**Background**
A specialist motor works that sells through machinery dealers needs an AC servo motor to drive single feed axes of machine tools and heavy robots. Dealers stock one version, fit it to machines already drilled for this size, and repair it themselves. The works will build 4,000 a year. It can pay for one large press tool for this size, and its windings are laid by hand.

**Goals**
- 2.9 kW: 18.6 N m continuous at 1,500 rpm, 54 N m peak, 3,000 rpm top speed.
- Run from the existing 200 V three-phase drive, which gives 20 A continuously and 56 A for 3 s.
- Report 8,192 pulses a turn, and the angle within a turn at power-up without a battery. A 3.6 V battery in the drive may keep the count of whole turns.
- Cogging torque below 2% of rated torque.
- A dealer can change the position sensor without drawing the rotor, and can add a standard shaft seal from outside.
- Works cost below 450 euros.

**Constraints**
- Mounting face: 180 mm square, 114.3 mm h7 spigot, four M12 screws on a 200 mm circle, tightened from the motor's side.
- Shaft end: 35 mm diameter, tip 79 mm before the face, 76 mm usable, seat for a 10 x 8 key.
- Existing cables: MIL-DTL-5015 plugs, shell 22 with 4 pins for power and shell 20 with 17 pins for signals.
- Body within the flange's square; only connectors, earth terminals and lifting points may stand higher, to 155 mm above the axis. At most 370 mm behind the face.
- At most 30 kg.
- Shaft load at the tip: 1,470 N across and 490 N along, for 20,000 h at 1,500 rpm.
- Totally enclosed, no fan, 0 to 40 °C, coolant splash and swarf: IP65 except at the shaft.
- Windings withstand a 1,500 V test.

## Design

**What the brief loads**

The worst shaft case is 1,470 N at the tip with 490 N of thrust and 54 N m. Electrically there are two walls: 56 A at peak torque, and 200 V at 3,000 rpm.

**Torque inside a 180 mm square**

1. *Eight poles.* The M12 screws sit 100 mm from the axis, so a round body of 168 mm leaves about 15 mm from each screw's centre for head and washer. The stator is therefore 158 mm outside, with a 105 mm bore and an 11 mm yoke. With eight poles and an estimated 0.81 T peak in the gap, the yoke carries 0.81 × 41 / π / 11 = 1.0 T. Four poles would double that to 1.9 T and saturate it.

2. *Eleven turns a coil.* Each phase has four coils in series, so 44 turns. Four rows of 32 mm magnets give 3/√2 × 44 × 2 × 0.81 T × 0.128 m × 0.052 m × 0.958 for the stepping = 0.96 N m per ampere. That needs 19.4 A at rated torque and 56 A at peak. The back EMF at 3,000 rpm is 0.32 × 314 × √3 = 174 V hot, and an estimated 192 V cold. Ten turns would need 62 A at peak; twelve would give 209 V cold. Only eleven comes near both limits, by margins that the estimated 0.81 T can't prove.

3. *Twelve coils, one side to a slot.* A double layer in the same 24 slots would mean 24 coils to lay by hand. The price is two tiers of end turns, parted by aramid paper for the 1,500 V test. The slot liners run under the tooth tips and lap the wedges. The wire is 4.5 mm² and carries 4.3 A/mm².

4. *Magnets stepped, not skewed.* Cogging repeats every 15 degrees with 24 slots, so the four rows are stepped by 3.75 degrees each. Two kinds of sheet do this, because the front two rows are the same sheets turned over. The 4 mm neodymium arcs lie between nibs under a 0.4 mm glass band. At 3,000 rpm the band carries 1.02 kg × 0.049 m × 314² / (2π × 0.4 × 128 mm²) = 15 MPa. The air gap over it is 1 mm.

**A body that cools, grips and stays light**

5. *Extruded aluminium frame.* Frame and brackets weigh about 5 kg in aluminium; in cast iron they would add over 8 kg and break the 30 kg limit. A cast frame 236 mm long would need some 6 mm of draft from one end. An extrusion in 6063-T6 has none, and brings 15 fins on each of three sides without machining. The top is flat for the power connector and eyebolts.

6. *Shrink fit holds the stator.* The interference is 0.25 mm on 158 mm, which puts about 110 MPa into the 5 mm wall and more at its shallow flutes. 6063-T6 yields near 170 MPa, so the flutes' stress is still to be calculated. The frame outgrows the steel by 0.0018 mm a kelvin, so in the widest H7 bore about 0.06 mm remains at 105 °C. That still holds roughly 800 N m at a friction of 0.1, against 54 N m.

7. *Gravity-cast brackets.* Front flange and rear bracket are A356, with machined seats. Four M8 screws and a dowel join each to the frame. The front screws engage 20.5 mm of aluminium.

**Shaft and bearings**

8. *6208 in front, 6206 behind.* The bearing centres are 219 mm apart and the tip is 104 mm ahead of the front one. The front reaction is 1,470 × 323 / 219 = 2.17 kN, or 2.22 kN with the rotor's weight. Thrust pulling outward adds to the rear spring's 105 N, so the equivalent load is 0.56 × 2.22 + 1.89 × 0.595 = 2.37 kN. At a catalogue rating of 29.1 kN this gives about 20,500 h. A 6207 at 25.7 kN would give only about 15,000 h. The rear bearing sees about 0.7 kN.

9. *Front fixed, rear sliding.* A keeper clamps the front outer ring; a shoulder and a circlip hold the inner. The rear ring slides against a 105 N wave washer and takes up heat growth.

10. *C45 shaft.* The highest bending stress is at the 37.5 mm circlip groove: 1,470 N × 95 mm / 5,180 mm³ = 27 MPa. Even four times that at the groove's corner is far below the roughly 250 MPa that C45 bears in rotating bending.

11. *Seal from outside.* The flange's nose is bored 55 mm, 8 mm deep, for a 40 x 55 lip seal on the shaft's 40 mm collar.

**A position sensor that a dealer can change**

12. *An optical encoder with its own bearings.* A disc on the motor's shaft would be shorter. But the frame and shaft can grow apart by about 219 × 12e-6 × 80 K = 0.2 mm, half of the 0.4 mm gap between disc and detector. The length limit leaves 105 mm behind the rear bracket, so there is room for a complete unit on three posts, joined by a bellows coupling. It uses 66.5 mm.

13. *Code track for angle, magnet for turns.* The disc has 2,048 lines and an absolute track; the detector chip makes 8,192 pulses. Two magnetic latches are to count turns from a magnet in the spindle, so the battery doesn't feed the optics.

**Connectors, leads and sealing**

14. *A low box on the frame.* The height limit leaves 45.5 mm between the frame's top and the receptacle's flange. Soldering the leads straight into the receptacle lets the box be 27 mm high. Three phase leads pass through an insulated hole to crimps on the rear end turns. A fourth lead earths the frame. A plugged harness joins the encoder to the signal receptacle.

15. *Metal stops in the gaskets.* Collars round the screws set 2 mm rubber to 1.5 mm and earth the covers. O-rings seal both brackets.

**Making, at 4,000 a year**

- Laminations: one progressive die, bought with the single tool budget. Rotor sheets come out of the stator sheets' 105 mm bores, which saves the strip for 260 sheets a motor.
- Frame: sawn, bored in one chucking, milled under the box, drilled, painted.
- Brackets: gravity die-cast and turned. Encoder cover and connector box: thin-walled, so pressure die-cast in A380, then milled.
- Shaft: turned, milled, seats ground.
- Keeper: laser-cut and turned. Encoder metalwork: turned. Emitter holder: moulded. Gaskets: die-cut. Balance plates: blanked and bored.
- Bought: bearings, magnets, disc, chips, coupling, receptacles, seals, screws.

**Assembly and service**

1. Weld and grind the stack; line, wind, wedge, lace, varnish and test it.
2. Heat the frame to 170 °C and lower it over the stack.
3. Fit the earth lead and the wired box; crimp and tie the phase leads from the open rear end, then fit the rear bracket.
4. Press the core onto the shaft between two aluminium balance plates, glue and band the magnets, magnetise, balance. Add keeper, bearings and flange.
5. Lower the rotor on a press slide, with a guide sleeve running through the rear bracket's bore.
6. Fit coupling, encoder, harness and cover; then eyebolts and rating plate.

To change the encoder: four cover screws, one plug, a coupling screw and three mount screws.

**Check against the brief**

- 18.6 N m at 1,500 rpm: current not yet shown. 19.4 A leaves 0.6 A for iron and friction losses, on an estimated field; torque per ampere must be measured hot. Copper loss is about 3 × 19.4² × 0.11 Ω = 120 W; temperature without a fan, in 40 °C air, is to be tested.
- 54 N m: to be tested. It needs all of the drive's 56 A, with nothing left for saturation, which must be worked out before release. More magnet or stack would help, but the 8 V left at 3,000 rpm allow only 4%.
- 3,000 rpm: to be tested. A cold motor leaves 8 V, so little torque is available there; how much must be worked out.
- Pulses and absolute angle: made by the detector and disc chosen, but not reported until the line driver is on the board. Whole turns: not shown until the latches and counter are on the board.
- Cogging: to be tested.
- Encoder change: met, but the new disc must be set to zero with the rotor locked by current.
- Added shaft seal: met.
- Mounting face, shaft end and plugs: met; 180 mm square, 114.3 mm spigot, four 13.5 mm holes on 200 mm; 35 mm shaft, tip at 79 mm, 76 mm usable, key seat 10 x 5 mm; shells 22 and 20 with 4 and 17 pins.
- Envelope: met; 331.5 of 370 mm behind the face, 137.5 of 155 mm above the axis, body within 180 mm.
- Mass: 27 kg estimated, to be weighed.
- Bearing life: met with the shaft level, but with hardly any margin, at about 20,500 h for the front bearing. Missed with the shaft pointing down, about 18,000 h, because the rotor's weight then adds to an outward pull. The 6208 must therefore come from a maker who rates it at 32.5 kN, which gives 18,000 × (32.5 / 29.1)³ = 25,000 h; dealers are then tied to such makes for spares. Grease life at running heat needs its own sum.
- IP65 and 1,500 V: to be tested. Without the optional seal, a 0.5 mm gap and the bearing's own seal guard the shaft.
- Works cost: not costed; it must be, against 450 euros, before release. Shared lamination strip, the extruded frame and twelve coils serve it.

Weak spots: the stator's grip runs out near 135 °C in the widest bore, and no thermostat is fitted, so the drive's heat model must protect it. The works must be asked whether the existing drive has one. A stator that turns would tear its live leads and let the axis go, so a sealed screw through the frame must lock the stack; at peak torque it carries only 54 / 0.079 = 680 N. Front bearing changes need the press slide, because the magnets pull the rotor sideways. Dealers do this job too, so the works must supply them with a small slide and guide sleeve that keep fingers away from the bore.

Open points, not yet in the model that follows:

- Stator's locking screw: holds up release.
- Front bearing's higher rating: holds up release.
- Main board's latches, counter and line driver: hold up release.
- Dealers' slide: doesn't hold up release, but must be there before a dealer draws the first rotor.

design.py (build123d, millimetres) builds the pieces and their assembly, and ends with product, the parts list, where each made piece names the folder of its shop programs. Its other words: bodies: what moves as one, the first standing still; joins: how the copies of a body hold; joints: a tree, each at 0 in the pose drawn; cables: drawn only; order: each copy with the way it comes from, and how far; show: about six seconds of the product at work; stands: false if it is held, hung or bolted down; mounted: what a wall, door or bench holds; part_of: the larger machine; in_place: wound, tied or threaded where it sits; carries: the load of its use; yearly: how many are made in a year; spec: the ratings, loads, sizes and flows of such a product; drives: what moves each axis. Part 1 of 3:

FILE: design.py
"""AC servo motor, 180 mm flange: 2.9 kW, 18.6 N m at 1500 rpm, 200 V, with an absolute optical encoder whose turns a battery keeps."""

import math

from build123d import *


# Pieces on the motor's axis are built along Z, rearward, with Y up. A name that ends in _AT is a distance behind the mounting face.

# ---- Castings and seals
STOCK, SKIM = 1.2, 0.6  # left on the machined faces of gravity and of pressure die castings
DRAFT = 1.5
POCKET_DRAFT = 4
BLEND = 1.5
LEAD_IN = 0.5
GASKET, GASKET_GAP = 2, 1.5  # rubber sheet of 50 Shore A, free and squeezed: its thinnest lot is still squeezed by 0.25
SHELL_GASKET, SHELL_GAP = 1, 0.8  # the signal receptacle's own gasket
COLLAR_GAP, COLLAR_STOCK = 0.2, SKIM / 2  # round a stop collar in its gasket; left on the end of the collar as cast
CORD, GLAND_DEPTH, GLAND_WIDTH = 2, 1.5, 2.5  # O-rings on the brackets' registers
CLEARANCE = {2: 2.2, 2.5: 2.7, 3: 3.4, 4: 4.5, 6: 6.6, 8: 9}
PITCH = {2: 0.4, 2.5: 0.45, 3: 0.5, 4: 0.7, 6: 1, 8: 1.25}
RUN_OUT = 1.6  # pitches by which a tap drill goes further than its thread
LOCK_WASHERS = {4: (4.3, 8, 0.5), 6: (6.4, 11, 0.7)}  # DIN 6798 A, under the earth screws: bore, outside, thickness

# ---- Front flange: 180 square with a 114.3 h7 spigot and four M12 holes on a 200 circle
FLANGE, FLANGE_CORNER, FLANGE_T, FLANGE_WALL = 180, 25, 15, 5
AXIS_HEIGHT = FLANGE / 2
BOLT_CIRCLE, BOLT_HOLE = 200, 13.5
SPIGOT_D, SPIGOT_H = 114.3, 3.2
RECESS_D, RECESS_AT = 108, 9
NOSE_D, NOSE_AT, SEAL_SEAT_D, SHAFT_HOLE = 60, 1, 55, 41  # the nose is bored for an optional 40 x 55 lip seal
FRONT_RIBS, FRONT_RIB_W, FRONT_RIB_AT = 3, 5, 3.5
TIE_CIRCLE, TIE_ANGLE, TIE_SCREW, TIE_LENGTH = 180, 30, 8, 30  # four screws hold each bracket to the frame
TIE_BORE, TIE_BORE_DEPTH, TIE_WASHER = 16.5, 11.5, (14.8, 2)
DOWEL_D, DOWEL_L, DOWEL_HOLE, DOWEL_ANGLE, DOWEL_PRESS, DOWEL_PLAY = 4, 12, 7.5, 60, 0.02, 0.2  # clocks each bracket
REGISTER_H, REGISTER_WALL, REGISTER_PLAY = 8, 4, 0.1
HUB_WALL, WEB, BACK_RIBS, BACK_RIB_W = 5.5, 4, 8, 3
KEEPER_CIRCLE, KEEPER_SCREW, KEEPER_LENGTH, KEEPER_SPOT, KEEPER_SPOT_DEPTH = 92, 6, 35, 11, 2.2  # tightened to 4 N m
KEEPER_T, KEEPER_D, KEEPER_BORE, KEEPER_EAR, KEEPER_PINCH = 9.5, 88, 48, 14, 0.2
KEEPER_PILOT, KEEPER_RELIEF, KEEPER_FLOAT = 3, (70, 1), 1.5  # its spigot in the bearing seat; clear of the inner ring; how far it can slide back on the shaft
KEEPER_RING = (6.4, 9.9, 1)  # DIN 7603 copper ring that seals each keeper screw

# ---- Frame
FRAME_AT, FRAME_L = 19, 236
FRAME_END = FRAME_AT + FRAME_L
FRAME_W, BARREL_D, DECK_W = 176, 168, 108
FIN_OFFSETS, FIN_T = (6.5, 13, 20.5, 28, 36, 44, 52), 2.2
FIN_SIDES = (0, 180, 270)
TIE_RAIL_TOP = 85  # the two channels over each screw are filled to here
FLUTE_PITCH, FLUTE_D, FLANK_FLUTES, SHOULDER_FLUTES = 1.5, 0.9, 14, 10
DECK_GROOVES, DECK_GROOVE_W, DECK_GROOVE_DEPTH = 63, 4, 1.5
BRACKET_LIP = 1  # the brackets stand this far proud of the frame
EXTRUDED_BORE, REAR_BORE, SEAT_RELIEF = 154.5, 156, 3
LEAD_HOLE, LEAD_BUSH, BUSH_PLAY = 28, (25, 31, 1, 11.5), 0.1  # bush: bore, flange across and thick, length
EYE_SCREW, EYE_LENGTH, EYE_RING, EYE_HOLE, EYE_COLLAR, EYE_CENTRE = 8, 15, 32.6, 20, 16, 17  # JIS B1168 M8
RAIL_X = 44
EYES = ((-RAIL_X, 111, 17), (RAIL_X, 167, 0))  # across, along, turned
BOND_AT, BOND_SCREW, BOND_LENGTH, BOND_LUG = 207, 6, 10, (12, 20, 5.6)  # outer earth point; lug: ring, reach, barrel
EARTH_X, EARTH_AT, EARTH_TURN, EARTH_SCREW, EARTH_LENGTH, EARTH_LUG = -12, 204.5, 25, 4, 8, (8, 14, 5)
LUG_T = 1
EARTH_LOOP, EARTH_LOOP_OFF, EARTH_LOOP_ANGLES = 11.5, 1.5, (165, 90, 15, -60, -135)  # radius, offset and course of the earth lead's turn in the box
PLATE_W, PLATE_L, PLATE_T, PLATE_AT = 55, 76, 0.5, 111
LAND_DEPTH, LAND_MARGIN, LAND_CORNER = 0.5, 1, 6  # the top is milled flat and left bare under the connector box

# ---- Stator: 24 slots, three phases in star, four coils a phase
SHEET, SHEETS, STACK_AT = 0.5, 260, 64
STACK = SHEET * SHEETS
STACK_END = STACK_AT + STACK
STATOR_D, STATOR_BORE = 158, 105
STATOR_SHRINK = 0.25  # the frame outgrows the stack by 0.0018 a kelvin: in the widest H7 bore 0.06 is left at 105 C, and it holds to 135 C
SLOTS, TOOTH_W, SLOT_MOUTH, SLOT_CORNER = 24, 6.6, 2.5, 2
TOOTH_TIP_R, WEDGE_R, COIL_R, SLOT_FLOOR_R = 53.5, 54.7, 56, 68
WELD_GROOVES, WELD_GROOVE_D, WELD_GROOVE_ANGLE = 4, 3, 45
LINER_T, LINER_CUFF = 0.25, 3  # the same aramid paper parts the phases in the end turns
SEPARATOR_ARC, FLAP_ARC, PAPER_MARGIN = 58, 28, 1
TURNS, COIL_SPAN, COIL_HEAD_ARC, END_TURN = 11, 45, 54, 28
INNER_HEAD, OUTER_HEAD = (56.5, 68.5, 15), (69, 75.5, 4)  # radii, and where the head begins behind the stack
HEADS_END = STACK_END + END_TURN
PHASES = {"U": (150, 59), "V": (30, 63.5), "W": (180, 68)}  # angle of the first coil, radius of the jumpers
STAR_R, TAIL_ANGLE, JUMPER_D, JUMPER_H, LEAD_H = 72.5, 8, 3, 5, 10.5
TAIL_W, SLEEVE = 3, (3.1, 3.8)  # glass sleeving on the jumpers: bore, outside
SPLICE_D, SPLICE_L, SPLICE_AT = 6.4, 22, 3  # joins each phase to its lead; it begins this far from the phase's post
LACES, LACE_T, LACE_W, LEAD_TIES = 12, 0.5, 2, {"U": 122, "V": 32, "W": 163}  # the angle at which each splice is tied down
LEAD_D, HARNESS_D = 3.6, 4

# ---- Rotor: eight poles in four rows, stepped against cogging
POLES, MAGNET_ROWS, MAGNET_T, MAGNET_L, MAGNET_ARC, MAGNET_GLUE = 8, 4, 4, 32, 38, 0.1
SKEW = 360 / SLOTS / MAGNET_ROWS
ROW_ANGLES = [(row - (MAGNET_ROWS - 1) / 2) * SKEW for row in range(MAGNET_ROWS)]
NIB_W, NIB_H = 5.5, 1  # each magnet lies between two nibs of the core, with 0.1 a side
CORE_D, CORE_BORE, CORE_PRESS = 94, 48, 0.06
CORE_KEY_W, CORE_KEY_H, CORE_KEY_PLAY = 6, 2.5, 0.1  # a tab on each sheet lies in a slot of the shaft
CORE_HOLES, CORE_HOLE_D, CORE_HOLE_CIRCLE = 8, 10, 71
BAND_T, BALANCE_T = 0.4, 4
MAGNETS_D = CORE_D + 2 * (MAGNET_GLUE + MAGNET_T)

# ---- Shaft and bearings
SHAFT_D, SHAFT_OUT, SHAFT_USABLE, SHAFT_BLEND = 35, 79, 76, 1
KEY_W, KEY_DEPTH, KEY_L = 10, 5, 60  # JIS B1301 seat for a 10 x 8 key, open at the tip
KEY_ANGLE = 245
CENTRE_D = 4.5
FRONT_BEARING, FRONT_BEARING_AT = (40, 80, 18), 16  # 6208
REAR_BEARING = (30, 62, 16)  # 6206
WAVE_WASHER, WAVE_GAP = (61.6, 52.3, 0.7, 4.3), 2.8  # outside, inside, sheet and free height; the gap that squeezes it
WAVE_BITE = 0.2  # it is modelled squeezed, this far into each of its seats
REAR_BEARING_AT = FRAME_END - WAVE_GAP - REAR_BEARING[2]
BEARING_PRESS, COLLAR_PLAY, REAR_SLIDE = 0.01, 0.05, 0.02
FRONT_CLIP = dict(groove=37.5, t=1.75, slot=1.85, back=4.4, lug=6, hole=2.5, gap=5.6)  # DIN 471 40
FRONT_SHOULDER_D, CORE_SHOULDER_D, WAIST_D, REAR_SHOULDER_D = 47, 54, 42, 37
STUB_D, STUB_AT, STUB_END, STUB_FLAT, STUB_PLAY = 10, 266.5, 274.5, 0.5, 0.02
GUIDE_D = 20  # takes the guide sleeve that leads the rotor through the stator

# ---- Rear bracket and encoder cover
BRACKET_T, BRACKET_RIM = 10, 4
BRACKET_HOLE, BRACKET_RIBS = 26, 6  # the hole is bored with the bearing seat, and the rotor's guide sleeve runs in it
POST_CIRCLE, POST_ANGLE, POST_D, POST_H, POST_SCREW, POST_LENGTH = 79, 30, 10, 50, 4, 12  # the encoder's mount
COVER_D, COVER_L, COVER_WALL, COVER_FOOT, COVER_FOOT_T = 110, 65, 3, 2, 6
PEDESTAL_W, PEDESTAL_TOP, PEDESTAL_L, PEDESTAL_WALL = 86, 66, 47, 4.5
COVER_SCREWS = ((-48, 45), (48, 45), (-44, -44), (44, -44))
COVER_SCREW, COVER_LENGTH, COVER_LUG = 4, 14, 12
COVER_COLLAR = 7.5  # a stop round each screw sets the gasket's squeeze and earths the cover
SIGNAL_RIB_W, SIGNAL_RIB_H = 6, 4.8  # two ribs under the pedestal keep the receptacle's threads blind
LIP_H, LIP_WALL, LIP_PLAY = 3.5, 3.5, 0.3  # pilots the cover
COVER_AT = FRAME_END + BRACKET_T + GASKET_GAP

# ---- Connector box and MIL-DTL-5015 receptacles
BOX_AT, BOX_W, BOX_FRONT, BOX_BACK, BOX_TOP = 231, 49, 35, 23.5, 43
BOX_KNEE, BOX_BEND, BOX_H, BOX_WALL, BOX_LID, BOX_CORNER = 10.5, 8, 27, 3, 4, 3  # wall and lid
BOX_COLUMN, COLUMN_DRAFT, COLUMN_CORE = 11.5, 2, 3  # each screw runs in a column
BOX_COLLAR, BOX_PILOT, BOX_PLAY = 6.3, 1.5, 0.2  # each column's collar stands in a counterbore: it pilots and earths the box and sets the gasket's squeeze
SHELL_RING, SHELL_GLAND = (35, 1.5), (2, 1.15)  # O-ring and its groove in the box's top, so that the receptacle seats on metal
POWER = dict(thread=34.9, flange=41.3, holes=31.75, body=31.5, cutout=32.5)  # MS3102A22-22P
SIGNAL = dict(thread=31.75, flange=38.1, holes=29.4, body=28, cutout=29)  # MS3102A20-29P
SHELL_FLANGE_T, SHELL_H, SHELL_BACK, SHELL_WALL = 2.5, 19, 9, 2.2
POWER_PIN_PITCH, POWER_CUP, SIGNAL_CUP = 9.2, 9, 5
SIGNAL_AT = 291
SHELL_SCREW, POWER_LENGTH, SIGNAL_LENGTH = 3, 40, 8
BOX_WASHER = (6.2, 0.8)  # DIN 127 B

# ---- Encoder
MOUNT_AT = FRAME_END + POST_H
HOUSING_D, HOUSING_T, HOUSING_PILOT_H, HOUSING_RECESS, HOUSING_BOSS_D, HOUSING_LIP, HOUSING_HOLE = 89, 5, 3, 1, 27, 1.5, 17
FLOOR_AT = MOUNT_AT + HOUSING_T - HOUSING_RECESS
DISC_BEARING, ENCODER_BEARING = (10, 19, 5), (8, 19, 6)  # a 6800 by the disc and a 698 by the coupling, each against a shoulder of the spindle
SPINDLE_PRESS, GLUE_PLAY = 0.006, 0.03  # the outer rings are bonded in the housing while a wave washer presses them apart
SPACER_D, SPACER_BORE, SPACER_L, SPACER_EDGE = 18.9, 16, 5, 0.3
PRELOAD_WASHER, PRELOAD_GAP = (18.6, 15.3, 0.25, 1.9), 1  # 25 N
ENCODER_CLIP = dict(groove=7.6, t=0.8, slot=0.9, back=1.5, lug=3.2, hole=1.2, gap=1.8)  # DIN 471 8
SPINDLE_FRONT, SPINDLE_BACK, SPINDLE_SHOULDER_D, DISC_SEAT_D = 27, 9, 12, 20
TURN_MAGNET, TURN_MAGNET_PLAY = (6, 3), 0.1  # in the spindle's end, under the main board's two latches
DISC_D, DISC_BORE, DISC_T, DISC_GAP, TRACK_R = 48, 12, 1.1, 0.4, 21
DISC_PLAY = 0.3  # room to centre the disc on its tracks before its glue is cured
COUPLING_AT, COUPLING_D, COUPLING_L, COUPLING_HUB, COUPLING_SCREW = 267.5, 20, 21, 6.5, (3, 5)  # both screws lie clear of the bracket's lip
HOLDER_D, HOLDER_H, HOLDER_WALL, HOLDER_PLAY = 70, 10.5, 1.5, 0.2
HOLDER_CIRCLE, HOLDER_ANGLE, HOLDER_BOSS_D, HOLDER_SCREW, HOLDER_LENGTH = 62, 90, 6, 2.5, 16
# two dowels locate the sensor board, the holder and the main board, which meets them before it meets the emitter's seat or the link
LOCATOR_D, LOCATOR_L, LOCATOR_IN, LOCATOR_R, LOCATOR_ANGLE, LOCATOR_LUG = 3, 20, 4, 29, 40, 3
SENSOR_HOLE, BOARD_HOLE = 3.05, 3.2
# TO-46 can with a collimating lens: within 1 degree, its beam blurs the 32 um lines by 23 um on the way to the detector's die, 0.4 under glass
OPTICS_ANGLE, LED_D, LED_RIM, LED_H, LED_LIFT, LED_PITCH, LED_HOLE = 30, 4.7, (5.4, 0.4), 5, 0.5, 2.54, 0.7
SENSOR_T, SENSOR_INNER, SENSOR_W, SENSOR_R = 0.8, 13.5, 45, 32.8
SENSOR_SCREWS, SENSOR_SCREW, SENSOR_LENGTH = ((17, -13), (17, 13)), 2, 4
DETECTOR = (3.9, 4.9, 1.8)
DISC_H = SENSOR_T + DETECTOR[2] + DISC_GAP
LINK_AT, LINK_PINS, LINK_PITCH, LINK_HOLE, LINK_POCKET = (27, 9), 8, 1.27, 0.65, (4, 14, 2)
LINK_W, LINK_PIN, LINK_IN, SOCKET_H = 2.1, 0.4, 3, 4.3
BOARD_T = 1.6
BOARD_AT = FLOOR_AT + HOLDER_H
HEADER_WAYS, HEADER, HEADER_MOUTH, PLUG, PLUG_GRIP = 12, (27.9, 6, 5.5), 31, (25.8, 6.85, 4.5), 0.04  # JST PH, side entry


def polar(radius, angle):
    return radius * math.cos(math.radians(angle)), radius * math.sin(math.radians(angle))


def lean(height, angle=DRAFT):
    """How far a drafted wall moves sideways over its height."""
    return height * math.tan(math.radians(angle))


def ring_of(circle, count, first):
    return [polar(circle / 2, first + k * 360 / count) for k in range(count)]


def square_of(side):
    return [(sx * side / 2, sy * side / 2) for sx, sy in ((1, 1), (-1, 1), (-1, -1), (1, -1))]


def thread_depth(size, engaged):
    """Depth of a blind thread for a screw that goes in so far."""
    return engaged + 1.5 * PITCH[size]


def outline(corners, plane=Plane.XY):
    """A face through corners (u, v) or (u, v, radius)."""
    with BuildSketch(plane) as face:
        with BuildLine():
            Polyline([c[:2] for c in corners], close=True)
        make_face()
        for u, v, *radius in corners:
            if radius:
                fillet(face.vertices().sort_by_distance((u, v, 0))[0], radius[0])
    return face.sketch


def section(corners):
    """Half a section of a round piece, through corners (r, z) or (r, z, radius)."""
    return outline(corners, Plane.XZ)


def sharp_corners(sketch):
    """The vertices at which an outline has a kink."""
    ends = [(edge @ t, edge % t) for edge in sketch.edges() for t in (0, 1)]
    ways = lambda vertex: [way for at, way in ends if (at - Vector(vertex)).length < 1e-4]
    return [vertex for vertex in sketch.vertices() if ways(vertex)[0].cross(ways(vertex)[1]).length > 0.01]


def tube_section(inside, outside, start, end):
    return section([(inside / 2, start), (outside / 2, start), (outside / 2, end), (inside / 2, end)])


def drafted_block(plan, root, tip, angle=DRAFT, edge=0.0):
    """The outline plan at height root, drawn to height tip with draft; edge rounds the tip."""
    way = math.copysign(1, tip - root)
    with BuildPart() as block:
        extrude(Pos(0, 0, root) * plan, abs(tip - root), dir=(0, 0, way))
        draft([face for face in block.faces() if abs(face.normal_at().Z) < 0.5], Plane((0, 0, root), z_dir=(0, 0, way)), angle)
        if edge:
            fillet(block.faces().sort_by(Axis.Z, reverse=way > 0)[0].edges(), edge)
    return block.part


def drafted_rib(inner, outer, width, top, root, angle, blend=0.0):
    """A radial rib, width wide at its top, that thickens toward its root and blends into it."""
    half, sunk = width / 2 + lean(abs(top - root), 3), root + math.copysign(0.5, root - top)
    foot = [(half, root, blend), (half + blend, root), (half + blend, sunk)] if blend else [(half, root)]
    flank = [(width / 2, top, 0.8), *foot]
    with BuildPart() as rib:
        extrude(outline([*flank, *((-u, *rest) for u, *rest in reversed(flank))], Plane.YZ.offset(inner)), outer - inner, dir=(1, 0, 0))
    return rib.part.rotate(Axis.Z, angle)


def drafted_pin(diameter, tip, root, angle=DRAFT, edge=0.8):
    """A cast boss or a cored hole: diameter across at its tip, wider toward its root."""
    with BuildPart() as pin:
        revolve(section([(0, tip), (diameter / 2, tip, edge), (diameter / 2 + lean(abs(tip - root), angle), root), (0, root)]), Axis.Z)
    return pin.part


def drilled(diameter, depth, mouth=0.0):
    """A blind hole from z = 0 down, with its lead-in and the drill's point."""
    r = diameter / 2
    lead = [(r + mouth, 0), (r, -mouth)] if mouth else [(r, 0)]
    with BuildPart() as hole:
        revolve(section([(0, 0), *lead, (r, -depth), (0, -depth - lean(r, 20))]), Axis.Z)
    return hole.part


def tapped(size, depth):
    """A blind tapped hole from z = 0 down; the tap drill goes further."""
    core, floor = (size - PITCH[size]) / 2, depth + RUN_OUT * PITCH[size]
    with BuildPart() as hole:
        revolve(section([(0, 0), (size / 2, 0), (size / 2, -depth), (core, -depth), (core, -floor), (0, -floor - lean(core, 20))]), Axis.Z)
    return hole.part


def foot_cut(screws, collar, height):
    """What is milled off below a gasket face at z = 0; a stop collar stays round each screw."""
    with BuildPart() as cut:
        Box(FLANGE, FLANGE, 2 * height, align=DOWN)
        with Locations(screws):
            Cylinder(collar / 2, height, align=DOWN, mode=Mode.SUBTRACT)
    return cut.part


TIES = ring_of(TIE_CIRCLE, 4, TIE_ANGLE)
BOLTS = ring_of(BOLT_CIRCLE, 4, 45)
DOWEL = polar(TIE_CIRCLE / 2, DOWEL_ANGLE)
DOWEL_DEPTH = DOWEL_L / 2
KEEPER_HOLES, KEEPER_DOWEL = ring_of(KEEPER_CIRCLE, 2, 0), polar(KEEPER_CIRCLE / 2, 90)
KEEPER_AT = FRONT_BEARING_AT + FRONT_BEARING[2]
POSTS = ring_of(POST_CIRCLE, 3, POST_ANGLE)
HOLDER_HOLES = ring_of(HOLDER_CIRCLE, 3, HOLDER_ANGLE)
LOCATORS = [polar(LOCATOR_R, side * LOCATOR_ANGLE) for side in (-1, 1)]
LINK_HOLES = [(LINK_AT[0], LINK_AT[1] + (k - (LINK_PINS - 1) / 2) * LINK_PITCH) for k in range(LINK_PINS)]
DECK = FRAME_W / 2
LAND = DECK - LAND_DEPTH
HUB_END = KEEPER_AT + KEEPER_PILOT - KEEPER_PINCH
OPTICS = Rot(0, 0, OPTICS_ANGLE)
FLIP = Rot(180, 0, 0)
UP = (Align.CENTER, Align.CENTER, Align.MIN)
DOWN = (Align.CENTER, Align.CENTER, Align.MAX)


def bracket_outline(inset=0.0):
    """The frame's outline without its fins, which both brackets repeat."""
    across, bank = FRAME_W + 2 * (BRACKET_LIP - inset), DECK_W - 2 * inset
    with BuildSketch() as cross:
        Rectangle(across, bank)
        Rectangle(bank, across)
        Circle(BARREL_D / 2 + BRACKET_LIP - inset)
        fillet(cross.vertices(), 2)
    return cross.sketch


def register_profile(bore, root, way):
    """A bracket's register from its root to its end: O-ring groove and a 20 degree lead-in."""
    r, groove = (bore - REGISTER_PLAY) / 2, bore / 2 - GLAND_DEPTH
    near, far = (REGISTER_H - GLAND_WIDTH) / 2 - 0.2, (REGISTER_H + GLAND_WIDTH) / 2 - 0.2
    steps = [(r, 0), (r, near), (groove, near), (groove, far), (r, far), (r, REGISTER_H - 1.4), (r - LEAD_IN, REGISTER_H)]
    return [(radius, root + way * z) for radius, z in steps]


# ---- Front flange
FLANGE_REGISTER = register_profile(STATOR_D, FRAME_AT, 1)
FLANGE_FACE = [(SPIGOT_D / 2 - LEAD_IN, -SPIGOT_H), (SPIGOT_D / 2, LEAD_IN - SPIGOT_H), (SPIGOT_D / 2, 0)]
SEAL_SEAT = [(SEAL_SEAT_D / 2 + LEAD_IN, NOSE_AT), (SEAL_SEAT_D / 2, NOSE_AT + LEAD_IN), (SEAL_SEAT_D / 2, RECESS_AT), (SHAFT_HOLE / 2, RECESS_AT), (SHAFT_HOLE / 2, RECESS_AT + WEB + 1)]
FRONT_SEAT = [(FRONT_BEARING[1] / 2 + 1, HUB_END), (FRONT_BEARING[1] / 2, HUB_END - 1), (FRONT_BEARING[1] / 2, FRONT_BEARING_AT), (FRONT_BEARING[1] / 2 - 5, FRONT_BEARING_AT)]


def flange_casting():
    seat, hub, end = FRONT_BEARING[1] / 2 - STOCK, FRONT_BEARING[1] / 2 + HUB_WALL, HUB_END + STOCK
    ring, ring_end, back = STATOR_D / 2, FRAME_AT + REGISTER_H, RECESS_AT + FLANGE_WALL
    spigot, front = SPIGOT_D / 2 + STOCK, -SPIGOT_H - STOCK
    with BuildPart() as casting:
        with BuildSketch(mode=Mode.PRIVATE) as plate:
            RectangleRounded(FLANGE, FLANGE, FLANGE_CORNER)
        add(drafted_block(plate.sketch, FLANGE_T, -STOCK))
        add(drafted_block(bracket_outline(), FLANGE_T, FRAME_AT + STOCK, 2 * DRAFT))
        revolve(section([(0, front), (spigot, front), (spigot + 0.2, 0), (ring + STOCK + 0.3, FLANGE_T), (ring + STOCK, ring_end), (0, ring_end)]), Axis.Z)
        # the back is cored out between hub and register, and ribbed
        revolve(section([(0, back), (spigot + 0.6, back, 3), (spigot + 1.2, FLANGE_WALL, 2), (ring - REGISTER_WALL - 1, FLANGE_WALL, 2), (ring - REGISTER_WALL, ring_end), (0, ring_end)]), Axis.Z, mode=Mode.SUBTRACT)
        revolve(section([(0, back), (hub + 3, back), (hub + 0.6, back + 2), (hub, end), (0, end)]), Axis.Z)
        for k in range(BACK_RIBS):
            add(drafted_rib(hub - 2, ring - REGISTER_WALL + 1, BACK_RIB_W, ring_end - 4, FLANGE_WALL - 1, k * 360 / BACK_RIBS))
        with Locations([*KEEPER_HOLES, KEEPER_DOWEL]):
            add(drafted_pin(KEEPER_EAR - 2, end, back - 1))
        revolve(section([(0, end), (seat, end), (seat - 0.5, FRONT_BEARING_AT + STOCK), (seat - 3.4, FRONT_BEARING_AT + STOCK), (seat - 3.7, RECESS_AT + WEB, 1.5), (0, RECESS_AT + WEB)]), Axis.Z, mode=Mode.SUBTRACT)
        # the recess in the spigot, with its nose and ribs
        nose, bore, hole = NOSE_D / 2, SEAL_SEAT_D / 2 - STOCK, SHAFT_HOLE / 2 - STOCK
        revolve(section([(0, front), (RECESS_D / 2, front), (RECESS_D / 2 - 0.6, RECESS_AT, 3), (nose + 0.5, RECESS_AT, 2), (nose, NOSE_AT, 0.6), (bore, NOSE_AT),
                         (bore - 0.4, RECESS_AT - STOCK), (hole, RECESS_AT - STOCK), (hole - 0.3, RECESS_AT + WEB), (0, RECESS_AT + WEB)]), Axis.Z, mode=Mode.SUBTRACT)
        for k in range(FRONT_RIBS):
            add(drafted_rib(nose - 1.5, RECESS_D / 2 + 1, FRONT_RIB_W, FRONT_RIB_AT, RECESS_AT, 90 + k * 360 / FRONT_RIBS, BLEND))
        # cored leads for the bolt holes and the counterbores
        with Locations(BOLTS):
            add(drafted_pin(BOLT_HOLE - 4, 2, FLANGE_T, 3), mode=Mode.SUBTRACT)
        with Locations(TIES):
            add(drafted_pin(TIE_BORE - 4, TIE_BORE_DEPTH - STOCK, -STOCK, 3), mode=Mode.SUBTRACT)
    return casting.part


def make_front_flange():
    with BuildPart() as flange:
        add(flange_casting())
        out, front = FLANGE, -SPIGOT_H - 2
        revolve(section([(0, front), (0, -SPIGOT_H), *FLANGE_FACE, (out, 0), (out, front)]), Axis.Z, mode=Mode.SUBTRACT)
        revolve(section([(0, NOSE_AT), *SEAL_SEAT, (0, SEAL_SEAT[-1][1])]), Axis.Z, mode=Mode.SUBTRACT)
        revolve(section([(out, FRAME_AT), *FLANGE_REGISTER, (FLANGE_REGISTER[-1][0], HUB_END), (out, HUB_END)]), Axis.Z, mode=Mode.SUBTRACT)
        revolve(section([(0, HUB_END + 2), (out, HUB_END + 2), (out, HUB_END), *FRONT_SEAT, (0, FRONT_BEARING_AT)]), Axis.Z, mode=Mode.SUBTRACT)
        with Locations(BOLTS):
            Hole(BOLT_HOLE / 2)
        with Locations(Plane.XY.rotated((180, 0, 0))), Locations([(x, -y) for x, y in TIES]):
            CounterBoreHole(CLEARANCE[TIE_SCREW] / 2, TIE_BORE / 2, TIE_BORE_DEPTH)
        with Locations(Pos(0, 0, RECESS_AT) * FLIP), Locations(KEEPER_HOLES):
            CounterBoreHole(CLEARANCE[KEEPER_SCREW] / 2, KEEPER_SPOT / 2, KEEPER_SPOT_DEPTH)
        with Locations((*DOWEL, FRAME_AT), (*KEEPER_DOWEL, HUB_END)):
            add(drilled(DOWEL_D + DOWEL_PLAY, DOWEL_HOLE, 0.3), mode=Mode.SUBTRACT)
    return flange.part


KEEPER_SPIGOT_R = (FRONT_BEARING[1] - REGISTER_PLAY) / 2
KEEPER_SPIGOT = [(KEEPER_SPIGOT_R - LEAD_IN, 0), (KEEPER_SPIGOT_R, LEAD_IN), (KEEPER_SPIGOT_R, KEEPER_PILOT)]
KEEPER_INSIDE = [(KEEPER_RELIEF[0] / 2, 0), (KEEPER_RELIEF[0] / 2, KEEPER_RELIEF[1]), (KEEPER_BORE / 2 + LEAD_IN, KEEPER_RELIEF[1]), (KEEPER_BORE / 2, KEEPER_RELIEF[1] + LEAD_IN)]


def keeper_outline():
    """A disc with two ears for its screws and one for its dowel."""
    with BuildSketch() as plate:
        Circle(KEEPER_D / 2)
        SlotCenterToCenter(KEEPER_CIRCLE, KEEPER_EAR)
        SlotCenterPoint((0, KEEPER_CIRCLE / 4), KEEPER_DOWEL, KEEPER_EAR)
        fillet(sharp_corners(plate), 2)
    return plate.sketch


def make_bearing_keeper():
    """z = 0 is the end of its spigot, which presses on the outer ring."""
    with BuildPart() as keeper:
        extrude(keeper_outline(), KEEPER_T)
        revolve(section([*KEEPER_SPIGOT, (KEEPER_D, KEEPER_PILOT), (KEEPER_D, 0)]), Axis.Z, mode=Mode.SUBTRACT)
        revolve(section([(0, 0), *KEEPER_INSIDE, (KEEPER_BORE / 2, KEEPER_T), (0, KEEPER_T)]), Axis.Z, mode=Mode.SUBTRACT)
        with Locations(KEEPER_HOLES):
            Hole(KEEPER_SCREW / 2)
        with Locations(KEEPER_DOWEL):
            Hole((DOWEL_D - DOWEL_PRESS) / 2)
    return keeper.part


# ---- Frame: z = 0 is its front face
STATOR_SEAT = STACK_END - FRAME_AT
RING_LEAD = (0.8, 2.2)  # across and along: each mouth is wider than its O-ring
FRAME_BORE = [(STATOR_D / 2 + RING_LEAD[0], 0), (STATOR_D / 2, RING_LEAD[1]), (STATOR_D / 2, STATOR_SEAT - SEAT_RELIEF), (STATOR_D / 2 + 0.5, STATOR_SEAT - 1), (STATOR_D / 2 + 0.5, STATOR_SEAT),
              (REAR_BORE / 2, STATOR_SEAT), (REAR_BORE / 2, FRAME_L - RING_LEAD[1]), (REAR_BORE / 2 + RING_LEAD[0], FRAME_L)]
TIE_DEPTH = thread_depth(TIE_SCREW, TIE_LENGTH - TIE_WASHER[1] - (FRAME_AT - TIE_BORE_DEPTH))
SHELL_SEAT = LAND + GASKET_GAP + BOX_H
LAND_W, LAND_AT = BOX_W + 2 * LAND_MARGIN, BOX_AT - BOX_FRONT - LAND_MARGIN
BOX_SCREWS = [(x, BOX_AT + y) for x, y in square_of(POWER["holes"])]
BOX_DEPTH = thread_depth(SHELL_SCREW, POWER_LENGTH - (SHELL_SEAT + SHELL_FLANGE_T + BOX_WASHER[1] - LAND))
BOX_SEAT, BOX_SEAT_MOUTH = BOX_COLLAR + BOX_PLAY, BOX_COLLAR + BOX_PLAY + 0.6
DECK_THREADS = [  # size, depth, across, along
    *((EYE_SCREW, thread_depth(EYE_SCREW, EYE_LENGTH), x, y) for x, y, _ in EYES),
    (BOND_SCREW, thread_depth(BOND_SCREW, BOND_LENGTH - LUG_T - LOCK_WASHERS[BOND_SCREW][2]), -RAIL_X, BOND_AT),
]


def frame_section():
    fins = [0, *FIN_OFFSETS, *(-offset for offset in FIN_OFFSETS)]
    flute_step = math.degrees(FLUTE_PITCH / (BARREL_D / 2))
    with BuildSketch() as profile:
        Circle(BARREL_D / 2)
        with Locations((0, DECK / 2)):
            RectangleRounded(DECK_W, DECK, 1)
        for side in FIN_SIDES:
            with Locations(Rot(0, 0, side)):
                with Locations([(DECK / 2, offset) for offset in fins]):
                    SlotOverall(DECK, FIN_T)
                with Locations((0, FIN_OFFSETS[-3])):
                    Rectangle(TIE_RAIL_TOP, FIN_OFFSETS[-1] - FIN_OFFSETS[-3], align=Align.MIN)
        with Locations((-DECK_GROOVES / 2, DECK), (DECK_GROOVES / 2, DECK)):
            RectangleRounded(DECK_GROOVE_W, 2 * DECK_GROOVE_DEPTH, 1, mode=Mode.SUBTRACT)
        with Locations([(side * DECK_W / 2, DECK - 2.5 - k * FLUTE_PITCH) for side in (-1, 1) for k in range(FLANK_FLUTES)]):
            Circle(FLUTE_D / 2, mode=Mode.SUBTRACT)
        with Locations([polar(BARREL_D / 2, corner + (k - (SHOULDER_FLUTES - 1) / 2) * flute_step) for corner in (44.6, 135.4, 225, 315) for k in range(SHOULDER_FLUTES)]):
            Circle(FLUTE_D / 2, mode=Mode.SUBTRACT)
        Circle(EXTRUDED_BORE / 2, mode=Mode.SUBTRACT)
    return profile.sketch


def on_deck(across, along, height=DECK):
    """A place on the frame's top, with z up."""
    return Pos(-across, height, along - FRAME_AT) * Rot(-90, 0, 0)


def make_frame():
    with BuildPart() as frame:
        extrude(frame_section(), FRAME_L)
        revolve(section([(0, 0), *FRAME_BORE, (0, FRAME_L)]), Axis.Z, mode=Mode.SUBTRACT)
        for z, turn in ((0, FLIP), (FRAME_L, Rot())):
            with Locations([Pos(x, y, z) * turn for x, y in TIES]):
                add(tapped(TIE_SCREW, TIE_DEPTH), mode=Mode.SUBTRACT)
            with Locations(Pos(*DOWEL, z) * turn):
                add(drilled(DOWEL_D - DOWEL_PRESS, DOWEL_HOLE, 0.3), mode=Mode.SUBTRACT)
        for size, depth, across, along in DECK_THREADS:
            with Locations(on_deck(across, along)):
                add(tapped(size, depth), mode=Mode.SUBTRACT)
        # the land under the box runs out at the rear end
        with BuildSketch(on_deck(0, FRAME_END, LAND)):
            RectangleRounded(LAND_W, 2 * (FRAME_END - LAND_AT), LAND_CORNER)
        extrude(amount=2 * LAND_DEPTH, mode=Mode.SUBTRACT)
        with Locations([on_deck(across, along, LAND) for across, along in BOX_SCREWS]):
            Cone(0, BOX_SEAT_MOUTH / 2, BOX_SEAT_MOUTH / 2, align=DOWN, mode=Mode.SUBTRACT)
            Cylinder(BOX_SEAT / 2, BOX_PILOT, align=DOWN, mode=Mode.SUBTRACT)
            add(tapped(SHELL_SCREW, BOX_DEPTH), mode=Mode.SUBTRACT)
        with Locations(on_deck(EARTH_X, EARTH_AT, LAND)):
            Hole(EARTH_SCREW / 2, 20)
        with Locations(on_deck(0, BOX_AT, LAND)):
            CounterSinkHole(LEAD_HOLE / 2, LEAD_HOLE / 2 + 1, 20, 90)
    return frame.part


def make_rating_plate():
    with BuildPart() as plate:
        with BuildSketch():
            RectangleRounded(PLATE_W, PLATE_L, 1.5)
        extrude(amount=PLATE_T)
    return plate.part


# ---- Stator
def slot_half_width(radius, inset=0.0):
    """Half the slot's width between its parallel teeth."""
    half_pitch = math.radians(180 / SLOTS)
    return radius * math.tan(half_pitch) - (TOOTH_W / 2 + inset) / math.cos(half_pitch)


def mirrored(corners):
    return [*corners, *((u, -v, *radius) for u, v, *radius in reversed(corners))]


SLOT = mirrored([(STATOR_BORE / 2 - 1, SLOT_MOUTH / 2), (TOOTH_TIP_R, SLOT_MOUTH / 2), (WEDGE_R, slot_half_width(WEDGE_R)), (SLOT_FLOOR_R, slot_half_width(SLOT_FLOOR_R), SLOT_CORNER)])
SLOT_ANGLES = [(k + 0.5) * 360 / SLOTS for k in range(SLOTS)]


def slot_room(inset):
    floor = SLOT_FLOOR_R - inset
    return outline(mirrored([(COIL_R, slot_half_width(COIL_R, inset)), (floor, slot_half_width(floor, inset), SLOT_CORNER - inset)]))


def make_stator_lamination():
    with BuildPart() as lamination:
        with BuildSketch():
            Circle((STATOR_D + STATOR_SHRINK) / 2)
            Circle(STATOR_BORE / 2, mode=Mode.SUBTRACT)
            with PolarLocations(0, SLOTS, SLOT_ANGLES[0]):
                add(outline(SLOT), mode=Mode.SUBTRACT)
            with PolarLocations(STATOR_D / 2, WELD_GROOVES, WELD_GROOVE_ANGLE):
                Circle(WELD_GROOVE_D / 2, mode=Mode.SUBTRACT)
        extrude(amount=SHEET)
    return lamination.part


def slot_cell(inset):
    """The whole slot behind its mouth, less a wall of inset."""
    with BuildSketch() as cell:
        add(outline(SLOT[1:-1]))
        if inset:
            offset(amount=-inset, kind=Kind.INTERSECTION)
    return cell.sketch


def make_slot_liner():
    """It runs on under both tooth tips up to the slot's mouth, so that it laps the wedge by 4 mm."""
    with BuildPart() as liner:
        with BuildSketch(Plane.XY.offset(-LINER_CUFF)):
            add(slot_cell(0))
            add(slot_cell(LINER_T), mode=Mode.SUBTRACT)
            with Locations((TOOTH_TIP_R, 0)):
                Rectangle(4 * LINER_T, SLOT_MOUTH, mode=Mode.SUBTRACT)
        extrude(amount=STACK + 2 * LINER_CUFF)
    return liner.part


def make_slot_wedge():
    """It lies inside the liner's lips."""
    with BuildPart() as wedge:
        with BuildSketch(Plane.XY.offset(-LINER_CUFF)):
            add(slot_cell(LINER_T))
            Rectangle(2 * COIL_R, COIL_R, mode=Mode.INTERSECT)
        extrude(amount=STACK + 2 * LINER_CUFF)
    return wedge.part


def coil(head):
    """One coil round three teeth, as a solid bundle. Inner coils run straight out to their heads; outer ones bend outward and pass behind them."""
    inner, outer, start = head
    bent = head == OUTER_HEAD
    reach = INNER_HEAD[2] - 1 if bent else END_TURN - 4
    with BuildPart() as turns:
        for side in (-COIL_SPAN / 2, COIL_SPAN / 2):
            extrude(Pos(0, 0, -reach) * Rot(0, 0, side) * slot_room(LINER_T), STACK + 2 * reach, dir=(0, 0, 1))
        for face, way in ((0, -1), (STACK, 1)):
            near, far = face + way * start, face + way * END_TURN
            revolve(Rot(0, 0, -COIL_HEAD_ARC / 2) * section([(inner, near, 2), (outer, near, 2), (outer, far, 2.5), (inner, far, 2.5)]), Axis.Z, COIL_HEAD_ARC)
            if bent:
                knee = [(COIL_R + 3, near + way * 0.5), (outer - 2, near + way * 0.5), (outer - 2, face + way * (reach - 0.5)), (COIL_R + 3, face + way * (reach - 0.5))]
                for side in (-COIL_SPAN / 2, COIL_SPAN / 2):
                    extrude(Rot(0, 0, side) * section(knee), slot_half_width(COIL_R, LINER_T), both=True)
    return turns.part


INNER_COILS = range(30, 360, 60)


def lead_post(phase):
    """The top of a phase's lead post, above the rear heads, with z along its tail, which points toward the box."""
    first, radius = PHASES[phase]
    angle = first - TAIL_ANGLE
    return Rot(0, 0, angle) * Pos(radius, 0, LEAD_H) * Rot(math.copysign(90, angle - 90), 0, 0)


def make_winding(phase):
    """Four coils in series, from the lead's post to the star point."""
    first, jumpers = PHASES[phase]
    top = STACK + END_TURN
    with BuildPart() as winding:
        for k in range(POLES // 2):
            angle = first + k * 720 / POLES
            head = INNER_HEAD if angle % 360 in INNER_COILS else OUTER_HEAD
            middle = (head[0] + head[1]) / 2
            with Locations(Rot(0, 0, angle)):
                add(coil(head))
            start = (-TAIL_ANGLE, jumpers, LEAD_H + 2 if k == 0 else JUMPER_H + 2)
            finish = (TAIL_ANGLE, STAR_R, JUMPER_H - JUMPER_D / 2) if k == POLES // 2 - 1 else (TAIL_ANGLE, jumpers, JUMPER_H + 2)
            for side, radius, height in (start, finish):
                with Locations(Rot(0, 0, angle + side)):
                    with Locations((middle, 0, top - 3)):
                        Box(TAIL_W, TAIL_W, 5, align=UP)
                    with Locations(((middle + radius) / 2, 0, top + 0.5)):
                        Box(abs(middle - radius) + 3.4, 3.4, 2.4, align=UP)
                    with Locations((radius, 0, top + 1)):
                        Box(3.6, 3.8, height - 1, align=UP)
            if k < POLES // 2 - 1:
                with BuildSketch(Plane.XZ.rotated((0, 0, angle + TAIL_ANGLE))), Locations((jumpers, top + JUMPER_H)):
                    Circle(JUMPER_D / 2)
                revolve(axis=Axis.Z, revolution_arc=720 / POLES - 2 * TAIL_ANGLE)
        with Locations(Pos(0, 0, top) * lead_post(phase)):
            Cylinder(JUMPER_D / 2, SPLICE_AT + SPLICE_L / 2, align=UP)
    return winding.part


def make_phase_separator():
    """Paper between one inner head and the two outer coils that it crosses: a wall behind the head, and a flap folded in under it. z = 0 is the end of the stack."""
    inner, wall, under = INNER_HEAD
    fold = under - 2 * LINER_T
    with BuildPart() as paper:
        revolve(Rot(0, 0, -SEPARATOR_ARC / 2) * tube_section(2 * wall, 2 * (wall + LINER_T), OUTER_HEAD[2], END_TURN), Axis.Z, SEPARATOR_ARC)
        revolve(Rot(0, 0, -FLAP_ARC / 2) * tube_section(2 * inner, STATOR_D, 0, fold), Axis.Z, FLAP_ARC, mode=Mode.SUBTRACT)
        revolve(Rot(0, 0, -FLAP_ARC / 2) * tube_section(2 * inner, 2 * wall, fold, fold + LINER_T), Axis.Z, FLAP_ARC)
    return paper.part


def make_tail_paper():
    """A paper ring on the rear heads, under all tails and jumpers; each tail comes through a hole of its own."""
    with BuildPart() as paper:
        with BuildSketch():
            Circle(OUTER_HEAD[1] - PAPER_MARGIN)
            Circle(INNER_HEAD[0] + PAPER_MARGIN, mode=Mode.SUBTRACT)
            for head, first in ((OUTER_HEAD, 0), (INNER_HEAD, INNER_COILS[0])):
                for side in (-TAIL_ANGLE, TAIL_ANGLE):
                    with PolarLocations((head[0] + head[1]) / 2, len(INNER_COILS), first + side):
                        Rectangle(TAIL_W + 0.2, TAIL_W + 0.2, mode=Mode.SUBTRACT)
        extrude(amount=LINER_T)
    return paper.part


def make_jumper_sleeve(phase):
    """From post to post; its first coil is centred on +X."""
    bare = TAIL_ANGLE + 2
    with BuildPart() as sleeve:
        with BuildSketch(Plane.XZ.rotated((0, 0, bare))), Locations((PHASES[phase][1], JUMPER_H)):
            Circle(SLEEVE[1] / 2)
            Circle(SLEEVE[0] / 2, mode=Mode.SUBTRACT)
        revolve(axis=Axis.Z, revolution_arc=720 / POLES - 2 * bare)
    return sleeve.part


def make_lead_splice():
    """The winding's tail fills its first half, and the lead the other."""
    with BuildPart() as splice:
        revolve(section([(JUMPER_D / 2, 0), (SPLICE_D / 2, 0, 0.5), (SPLICE_D / 2, SPLICE_L, 0.5), (LEAD_D / 2 + 0.2, SPLICE_L), (LEAD_D / 2 + 0.2, SPLICE_L / 2), (JUMPER_D / 2, SPLICE_L / 2)]), Axis.Z)
    return splice.part


def make_star_link():
    tails = sorted((first - 720 / POLES + TAIL_ANGLE + 90) % 360 - 90 for first, _ in PHASES.values())
    with BuildPart() as link:
        with BuildSketch(Plane.XZ.rotated((0, 0, tails[0] - 2))), Locations((STAR_R, JUMPER_H)):
            RectangleRounded(JUMPER_D, JUMPER_D, 0.6)
        revolve(axis=Axis.Z, revolution_arc=tails[-1] - tails[0] + 4)
    return link.part


def make_lacing(top):
    """One stitch round both tiers of heads, and round what lies on them up to top."""
    inner, outer = INNER_HEAD[0], OUTER_HEAD[1]
    loop = lambda out: section([(inner - out, INNER_HEAD[2] - 2 - out, 2), (OUTER_HEAD[0] - 3, OUTER_HEAD[2] - out, 2), (outer + out, OUTER_HEAD[2] - out, 2 + out),
                                (outer + out, top + out, PAPER_MARGIN + out), (inner - out, top + out, PAPER_MARGIN + out)])
    arc = math.degrees(LACE_W / outer)
    with BuildPart() as lace:
        revolve(Rot(0, 0, -arc / 2) * (loop(LACE_T) - loop(0)), Axis.Z, arc)
    return lace.part


# ---- Rotor: the shaft's z = 0 is the mounting face, and its keyway looks along +X
CORE_SEAT_AT = STACK_AT - BALANCE_T
CORE_SEAT_END = STACK_END + BALANCE_T
WAIST_AT = CORE_SEAT_END + 11
CLIP_AT = FRONT_BEARING_AT - FRONT_CLIP["t"]
COLLAR_AT = KEEPER_AT + KEEPER_T + KEEPER_FLOAT  # the keeper is captive between the bearing and this collar
CORE_SLOT_FLOOR = CORE_BORE / 2 - CORE_KEY_H - 2 * CORE_KEY_PLAY
CENTRE_DEPTH = CENTRE_D / 2 / math.tan(math.radians(30))


def shaft_ends(stock=0.0):
    """The shaft's outline from each end up to its thickest collar; stock is what the ground seats keep before grinding."""
    end, collar, seat = SHAFT_D / 2 + stock, (FRONT_BEARING[0] - COLLAR_PLAY) / 2 + stock, (FRONT_BEARING[0] + BEARING_PRESS) / 2 + stock
    core, rear, stub = (CORE_BORE + CORE_PRESS) / 2 + stock, (REAR_BEARING[0] + BEARING_PRESS) / 2 + stock, (STUB_D - STUB_PLAY) / 2
    step, thick, guide = SHAFT_USABLE - SHAFT_OUT, CORE_SHOULDER_D / 2, GUIDE_D / 2
    rear_end = REAR_BEARING_AT + REAR_BEARING[2]
    front = [(SHAFT_D / 2 - 1, -SHAFT_OUT), (end, 1 + stock - SHAFT_OUT), (end, step, SHAFT_BLEND), (collar - stock - 1, step), (collar, step + 1 + stock), (collar, CLIP_AT), (seat, FRONT_BEARING_AT), (seat, KEEPER_AT),
             (FRONT_SHOULDER_D / 2, KEEPER_AT), (FRONT_SHOULDER_D / 2, COLLAR_AT), (thick - LEAD_IN, COLLAR_AT), (thick, COLLAR_AT + LEAD_IN)]
    back = [(stub - LEAD_IN, STUB_END), (stub, STUB_END - LEAD_IN), (stub, STUB_AT), (guide - 1, STUB_AT), (guide, STUB_AT - 1), (guide, rear_end), (rear - stock - 1, rear_end), (rear, rear_end - 1 - stock),
            (rear, REAR_BEARING_AT), (REAR_SHOULDER_D / 2, REAR_BEARING_AT), (REAR_SHOULDER_D / 2, REAR_BEARING_AT - 10), (WAIST_D / 2, REAR_BEARING_AT - 14),
            (WAIST_D / 2, WAIST_AT), (core, CORE_SEAT_END + 0.5 - 3.5 * stock), (core, CORE_SEAT_AT), (thick, CORE_SEAT_AT)]
    return front, back


def make_shaft():
    front, back = shaft_ends()
    with BuildPart() as shaft:
        revolve(section([(0, CENTRE_DEPTH - SHAFT_OUT), (CENTRE_D / 2, -SHAFT_OUT), *front, *reversed(back), (CENTRE_D / 2, STUB_END), (0, STUB_END - CENTRE_DEPTH)]), Axis.Z)
        revolve(tube_section(FRONT_CLIP["groove"], CORE_SHOULDER_D, FRONT_BEARING_AT - FRONT_CLIP["slot"], FRONT_BEARING_AT), Axis.Z, mode=Mode.SUBTRACT)
        with BuildSketch(Plane.YZ.offset(SHAFT_D / 2 - KEY_DEPTH)), Locations((0, -SHAFT_OUT)):
            SlotOverall(2 * KEY_L, KEY_W, rotation=90)
        extrude(amount=KEY_DEPTH, mode=Mode.SUBTRACT)
        with BuildSketch(Plane.YZ.offset(CORE_SLOT_FLOOR)), Locations((0, (STACK_AT + WAIST_AT) / 2)):
            SlotCenterToCenter(WAIST_AT - STACK_AT, CORE_KEY_W, rotation=90)
        extrude(amount=2 * CORE_KEY_H, mode=Mode.SUBTRACT)
        with Locations((STUB_D / 2 - STUB_FLAT, 0, COUPLING_AT)):
            Box(STUB_D, STUB_D, STUB_D, align=(Align.MIN, Align.CENTER, Align.MIN), mode=Mode.SUBTRACT)
    return shaft.part


def core_bore(skew):
    """The tab lies skew degrees before the middle of a pole."""
    with BuildSketch() as bore:
        Circle(CORE_BORE / 2)
        with PolarLocations(CORE_BORE / 2, 1, -skew):
            RectangleRounded(2 * CORE_KEY_H, CORE_KEY_W - CORE_KEY_PLAY, 0.5, mode=Mode.SUBTRACT)
    return bore.sketch


def core_outline():
    """The magnets' beds, the first on +X, and the nibs between them."""
    with BuildSketch() as rim:
        Circle(CORE_D / 2)
        with PolarLocations(CORE_D / 2, POLES, 180 / POLES):
            RectangleRounded(2 * NIB_H, NIB_W, 0.3)
    return rim.sketch


def rotor_sheet(skew):
    """With its tab in the shaft's slot it sets one row of magnets skew degrees ahead; turned over, as far behind."""
    with BuildPart() as lamination:
        with BuildSketch():
            add(core_outline())
            add(core_bore(skew), mode=Mode.SUBTRACT)
            with PolarLocations(CORE_HOLE_CIRCLE / 2, CORE_HOLES):
                Circle(CORE_HOLE_D / 2, mode=Mode.SUBTRACT)
        extrude(amount=SHEET)
    return lamination.part


def make_rotor_lamination():
    return rotor_sheet(ROW_ANGLES[-2])


def make_end_row_lamination():
    return rotor_sheet(ROW_ANGLES[-1])


BALANCE_BORE = [(CORE_BORE / 2 + LEAD_IN, 0), (CORE_BORE / 2, LEAD_IN), (CORE_BORE / 2, BALANCE_T)]


def make_balance_plate():
    with BuildPart() as plate:
        revolve(section([*BALANCE_BORE, (MAGNETS_D / 2, BALANCE_T), (MAGNETS_D / 2, 0)]), Axis.Z)
    return plate.part


def make_magnet():
    with BuildPart() as magnet:
        revolve(Rot(0, 0, -MAGNET_ARC / 2) * tube_section(MAGNETS_D - 2 * MAGNET_T, MAGNETS_D, -MAGNET_L / 2, MAGNET_L / 2), Axis.Z, MAGNET_ARC)
    return magnet.part


def make_magnet_band():
    with BuildPart() as band:
        revolve(tube_section(MAGNETS_D, MAGNETS_D + 2 * BAND_T, -BALANCE_T, STACK + BALANCE_T), Axis.Z)
    return band.part


# ---- Rear bracket and cover: z = 0 is the face that each stands on
BRACKET_REGISTER = register_profile(REAR_BORE, 0, -1)
REAR_HUB_END = REAR_BEARING_AT - FRAME_END - 1
REAR_SEAT = [((REAR_BEARING[1] + REAR_SLIDE) / 2 + 1, REAR_HUB_END), ((REAR_BEARING[1] + REAR_SLIDE) / 2, REAR_HUB_END + 1), ((REAR_BEARING[1] + REAR_SLIDE) / 2, -0.4), (REAR_BEARING[1] / 2 - 0.2, 0), (BRACKET_HOLE / 2, 0)]
GUIDE_BORE = [(BRACKET_HOLE / 2 + LEAD_IN, 0), (BRACKET_HOLE / 2, LEAD_IN), (BRACKET_HOLE / 2, WEB + 1)]
LIP_R = COVER_D / 2 - COVER_WALL - LIP_PLAY

COVER_SEAT = [(LIP_R - LEAD_IN, BRACKET_T + LIP_H), (LIP_R, BRACKET_T + LIP_H - LEAD_IN), (LIP_R, BRACKET_T)]
MOUNT_PILOT = [(HOLDER_D / 2 + LEAD_IN, POST_H), (HOLDER_D / 2, POST_H - LEAD_IN), (HOLDER_D / 2, POST_H - HOUSING_PILOT_H - 1), (HOLDER_D / 2 - 2, POST_H - HOUSING_PILOT_H - 1)]
COVER_DEPTH = thread_depth(COVER_SCREW, COVER_LENGTH - COVER_FOOT_T - GASKET_GAP)
POST_DEPTH = thread_depth(POST_SCREW, POST_LENGTH - HOUSING_T)
SIGNAL_DEPTH = thread_depth(SHELL_SCREW, SIGNAL_LENGTH - SHELL_FLANGE_T - SHELL_GAP)


def cover_outline(out, top, lugs=False):
    """The cover's round body and its pedestal, grown by out."""
    with BuildSketch() as shape:
        Circle(COVER_D / 2 + out)
        Rectangle(PEDESTAL_W + 2 * out, top, align=(Align.CENTER, Align.MIN))
        if lugs:
            with Locations((0, COVER_SCREWS[0][1])):
                SlotCenterToCenter(2 * COVER_SCREWS[1][0], COVER_LUG)
            for x, y in COVER_SCREWS[2:]:
                SlotCenterPoint((x / 2, y / 2), (x, y), COVER_LUG)
        fillet(sharp_corners(shape), 2)
    return shape.sketch


def bracket_pockets():
    """What is cored out of the bracket's back, between its rim and the cover's seat."""
    rim, boss = DECK + BRACKET_LIP - BRACKET_RIM, TIES[0][1] - TIE_WASHER[0] / 2 - 2
    with BuildSketch() as room:
        for side in FIN_SIDES:
            with Locations(Rot(0, 0, side)):
                add(outline([(PEDESTAL_W / 2, -boss), (rim - 25, -boss), (rim - 25, BRACKET_RIM - DECK_W / 2), (rim, BRACKET_RIM - DECK_W / 2), (rim, boss), (PEDESTAL_W / 2, boss)]))
        Circle(COVER_D / 2 + COVER_FOOT, mode=Mode.SUBTRACT)
        with Locations((0, PEDESTAL_TOP)):
            Rectangle(2 * boss, rim - PEDESTAL_TOP, align=(Align.CENTER, Align.MIN))
        fillet(sharp_corners(room), 2.5)
    return room.sketch


def bracket_casting():
    top, ring, hub = BRACKET_T + STOCK, REAR_BORE / 2, REAR_BEARING[1] / 2 + HUB_WALL
    seat, end, floor = REAR_BEARING[1] / 2 - STOCK, REAR_HUB_END - STOCK, -STOCK - 0.4
    with BuildPart() as casting:
        add(drafted_block(bracket_outline(), -STOCK, top))
        revolve(section([(ring + STOCK + 0.3, -STOCK), (ring + STOCK, -REGISTER_H), (ring - REGISTER_WALL, -REGISTER_H), (ring - REGISTER_WALL - 0.4, floor, 2), (hub + 0.6, floor, 3), (hub, end),
                         (seat, end), (seat - 0.5, -STOCK)]), Axis.Z)
        for k in range(BRACKET_RIBS):
            add(drafted_rib(hub - 2, ring - REGISTER_WALL + 1, BACK_RIB_W, 1 - REGISTER_H, floor, POST_ANGLE + k * 360 / BRACKET_RIBS, BLEND))
        with Locations(COVER_SCREWS):
            add(drafted_pin(2 * COVER_SCREW, -4.5, 0, 5))
        # the encoder's room, the lip round it, and the three posts of its mount
        revolve(tube_section(0, 2 * (LIP_R + STOCK), top, BRACKET_T + LIP_H), Axis.Z)
        revolve(section([(0, -STOCK), (BRACKET_HOLE / 2 - STOCK, -STOCK), (BRACKET_HOLE / 2 - STOCK + 0.3, WEB), (LIP_R - LIP_WALL - 0.5, WEB, 1.5), (LIP_R - LIP_WALL, BRACKET_T + LIP_H), (0, BRACKET_T + LIP_H)]), Axis.Z, mode=Mode.SUBTRACT)
        with Locations(POSTS):
            add(drafted_pin(POST_D, POST_H + STOCK, WEB - 1))
        for k in range(len(POSTS)):
            add(drafted_rib(POST_CIRCLE / 2, LIP_R - 2, BACK_RIB_W + 1, BRACKET_T + 1, WEB - 1, POST_ANGLE + k * 360 / len(POSTS)))
        for mouth in bracket_pockets().faces():
            add(drafted_block(mouth, top, WEB, POCKET_DRAFT, 1.5), mode=Mode.SUBTRACT)
    return casting.part


def make_rear_bracket():
    with BuildPart() as bracket:
        add(bracket_casting())
        out, front, back = FLANGE, REAR_HUB_END - 2, POST_H + 2
        revolve(section([(out, 0), *BRACKET_REGISTER, (BRACKET_REGISTER[-1][0], REAR_HUB_END), (out, REAR_HUB_END)]), Axis.Z, mode=Mode.SUBTRACT)
        revolve(section([(0, front), (out, front), (out, REAR_HUB_END), *REAR_SEAT, (0, 0)]), Axis.Z, mode=Mode.SUBTRACT)
        revolve(section([(0, 0), *GUIDE_BORE, (0, GUIDE_BORE[-1][1])]), Axis.Z, mode=Mode.SUBTRACT)
        revolve(section([*COVER_SEAT, (out, BRACKET_T), (out, POST_H), (COVER_SEAT[0][0], POST_H)]), Axis.Z, mode=Mode.SUBTRACT)
        revolve(section([(0, back), (out, back), (out, POST_H), *MOUNT_PILOT, (0, MOUNT_PILOT[-1][1])]), Axis.Z, mode=Mode.SUBTRACT)
        with Locations(TIES):
            Hole(CLEARANCE[TIE_SCREW] / 2)
        with Locations([(x, y, BRACKET_T) for x, y in COVER_SCREWS]):
            add(tapped(COVER_SCREW, COVER_DEPTH), mode=Mode.SUBTRACT)
        with Locations([(x, y, POST_H) for x, y in POSTS]):
            add(tapped(POST_SCREW, POST_DEPTH), mode=Mode.SUBTRACT)
        with Locations(Pos(*DOWEL, 0) * FLIP):
            add(drilled(DOWEL_D + DOWEL_PLAY, DOWEL_HOLE, 0.3), mode=Mode.SUBTRACT)
    return bracket.part


def cover_block(out, top, depth, pedestal, corner):
    """The cover's outside or the room in it, with draft from the open end."""
    with BuildPart() as block:
        revolve(section([(0, -SKIM), (COVER_D / 2 + out, -SKIM), (COVER_D / 2 + out - lean(depth + SKIM), depth, corner), (0, depth)]), Axis.Z)
        with BuildSketch(mode=Mode.PRIVATE) as stand, Locations((0, top / 2)):
            RectangleRounded(PEDESTAL_W + 2 * out, top, corner + 2)
        add(drafted_block(stand.sketch, -SKIM, pedestal, edge=2))
    return block.part
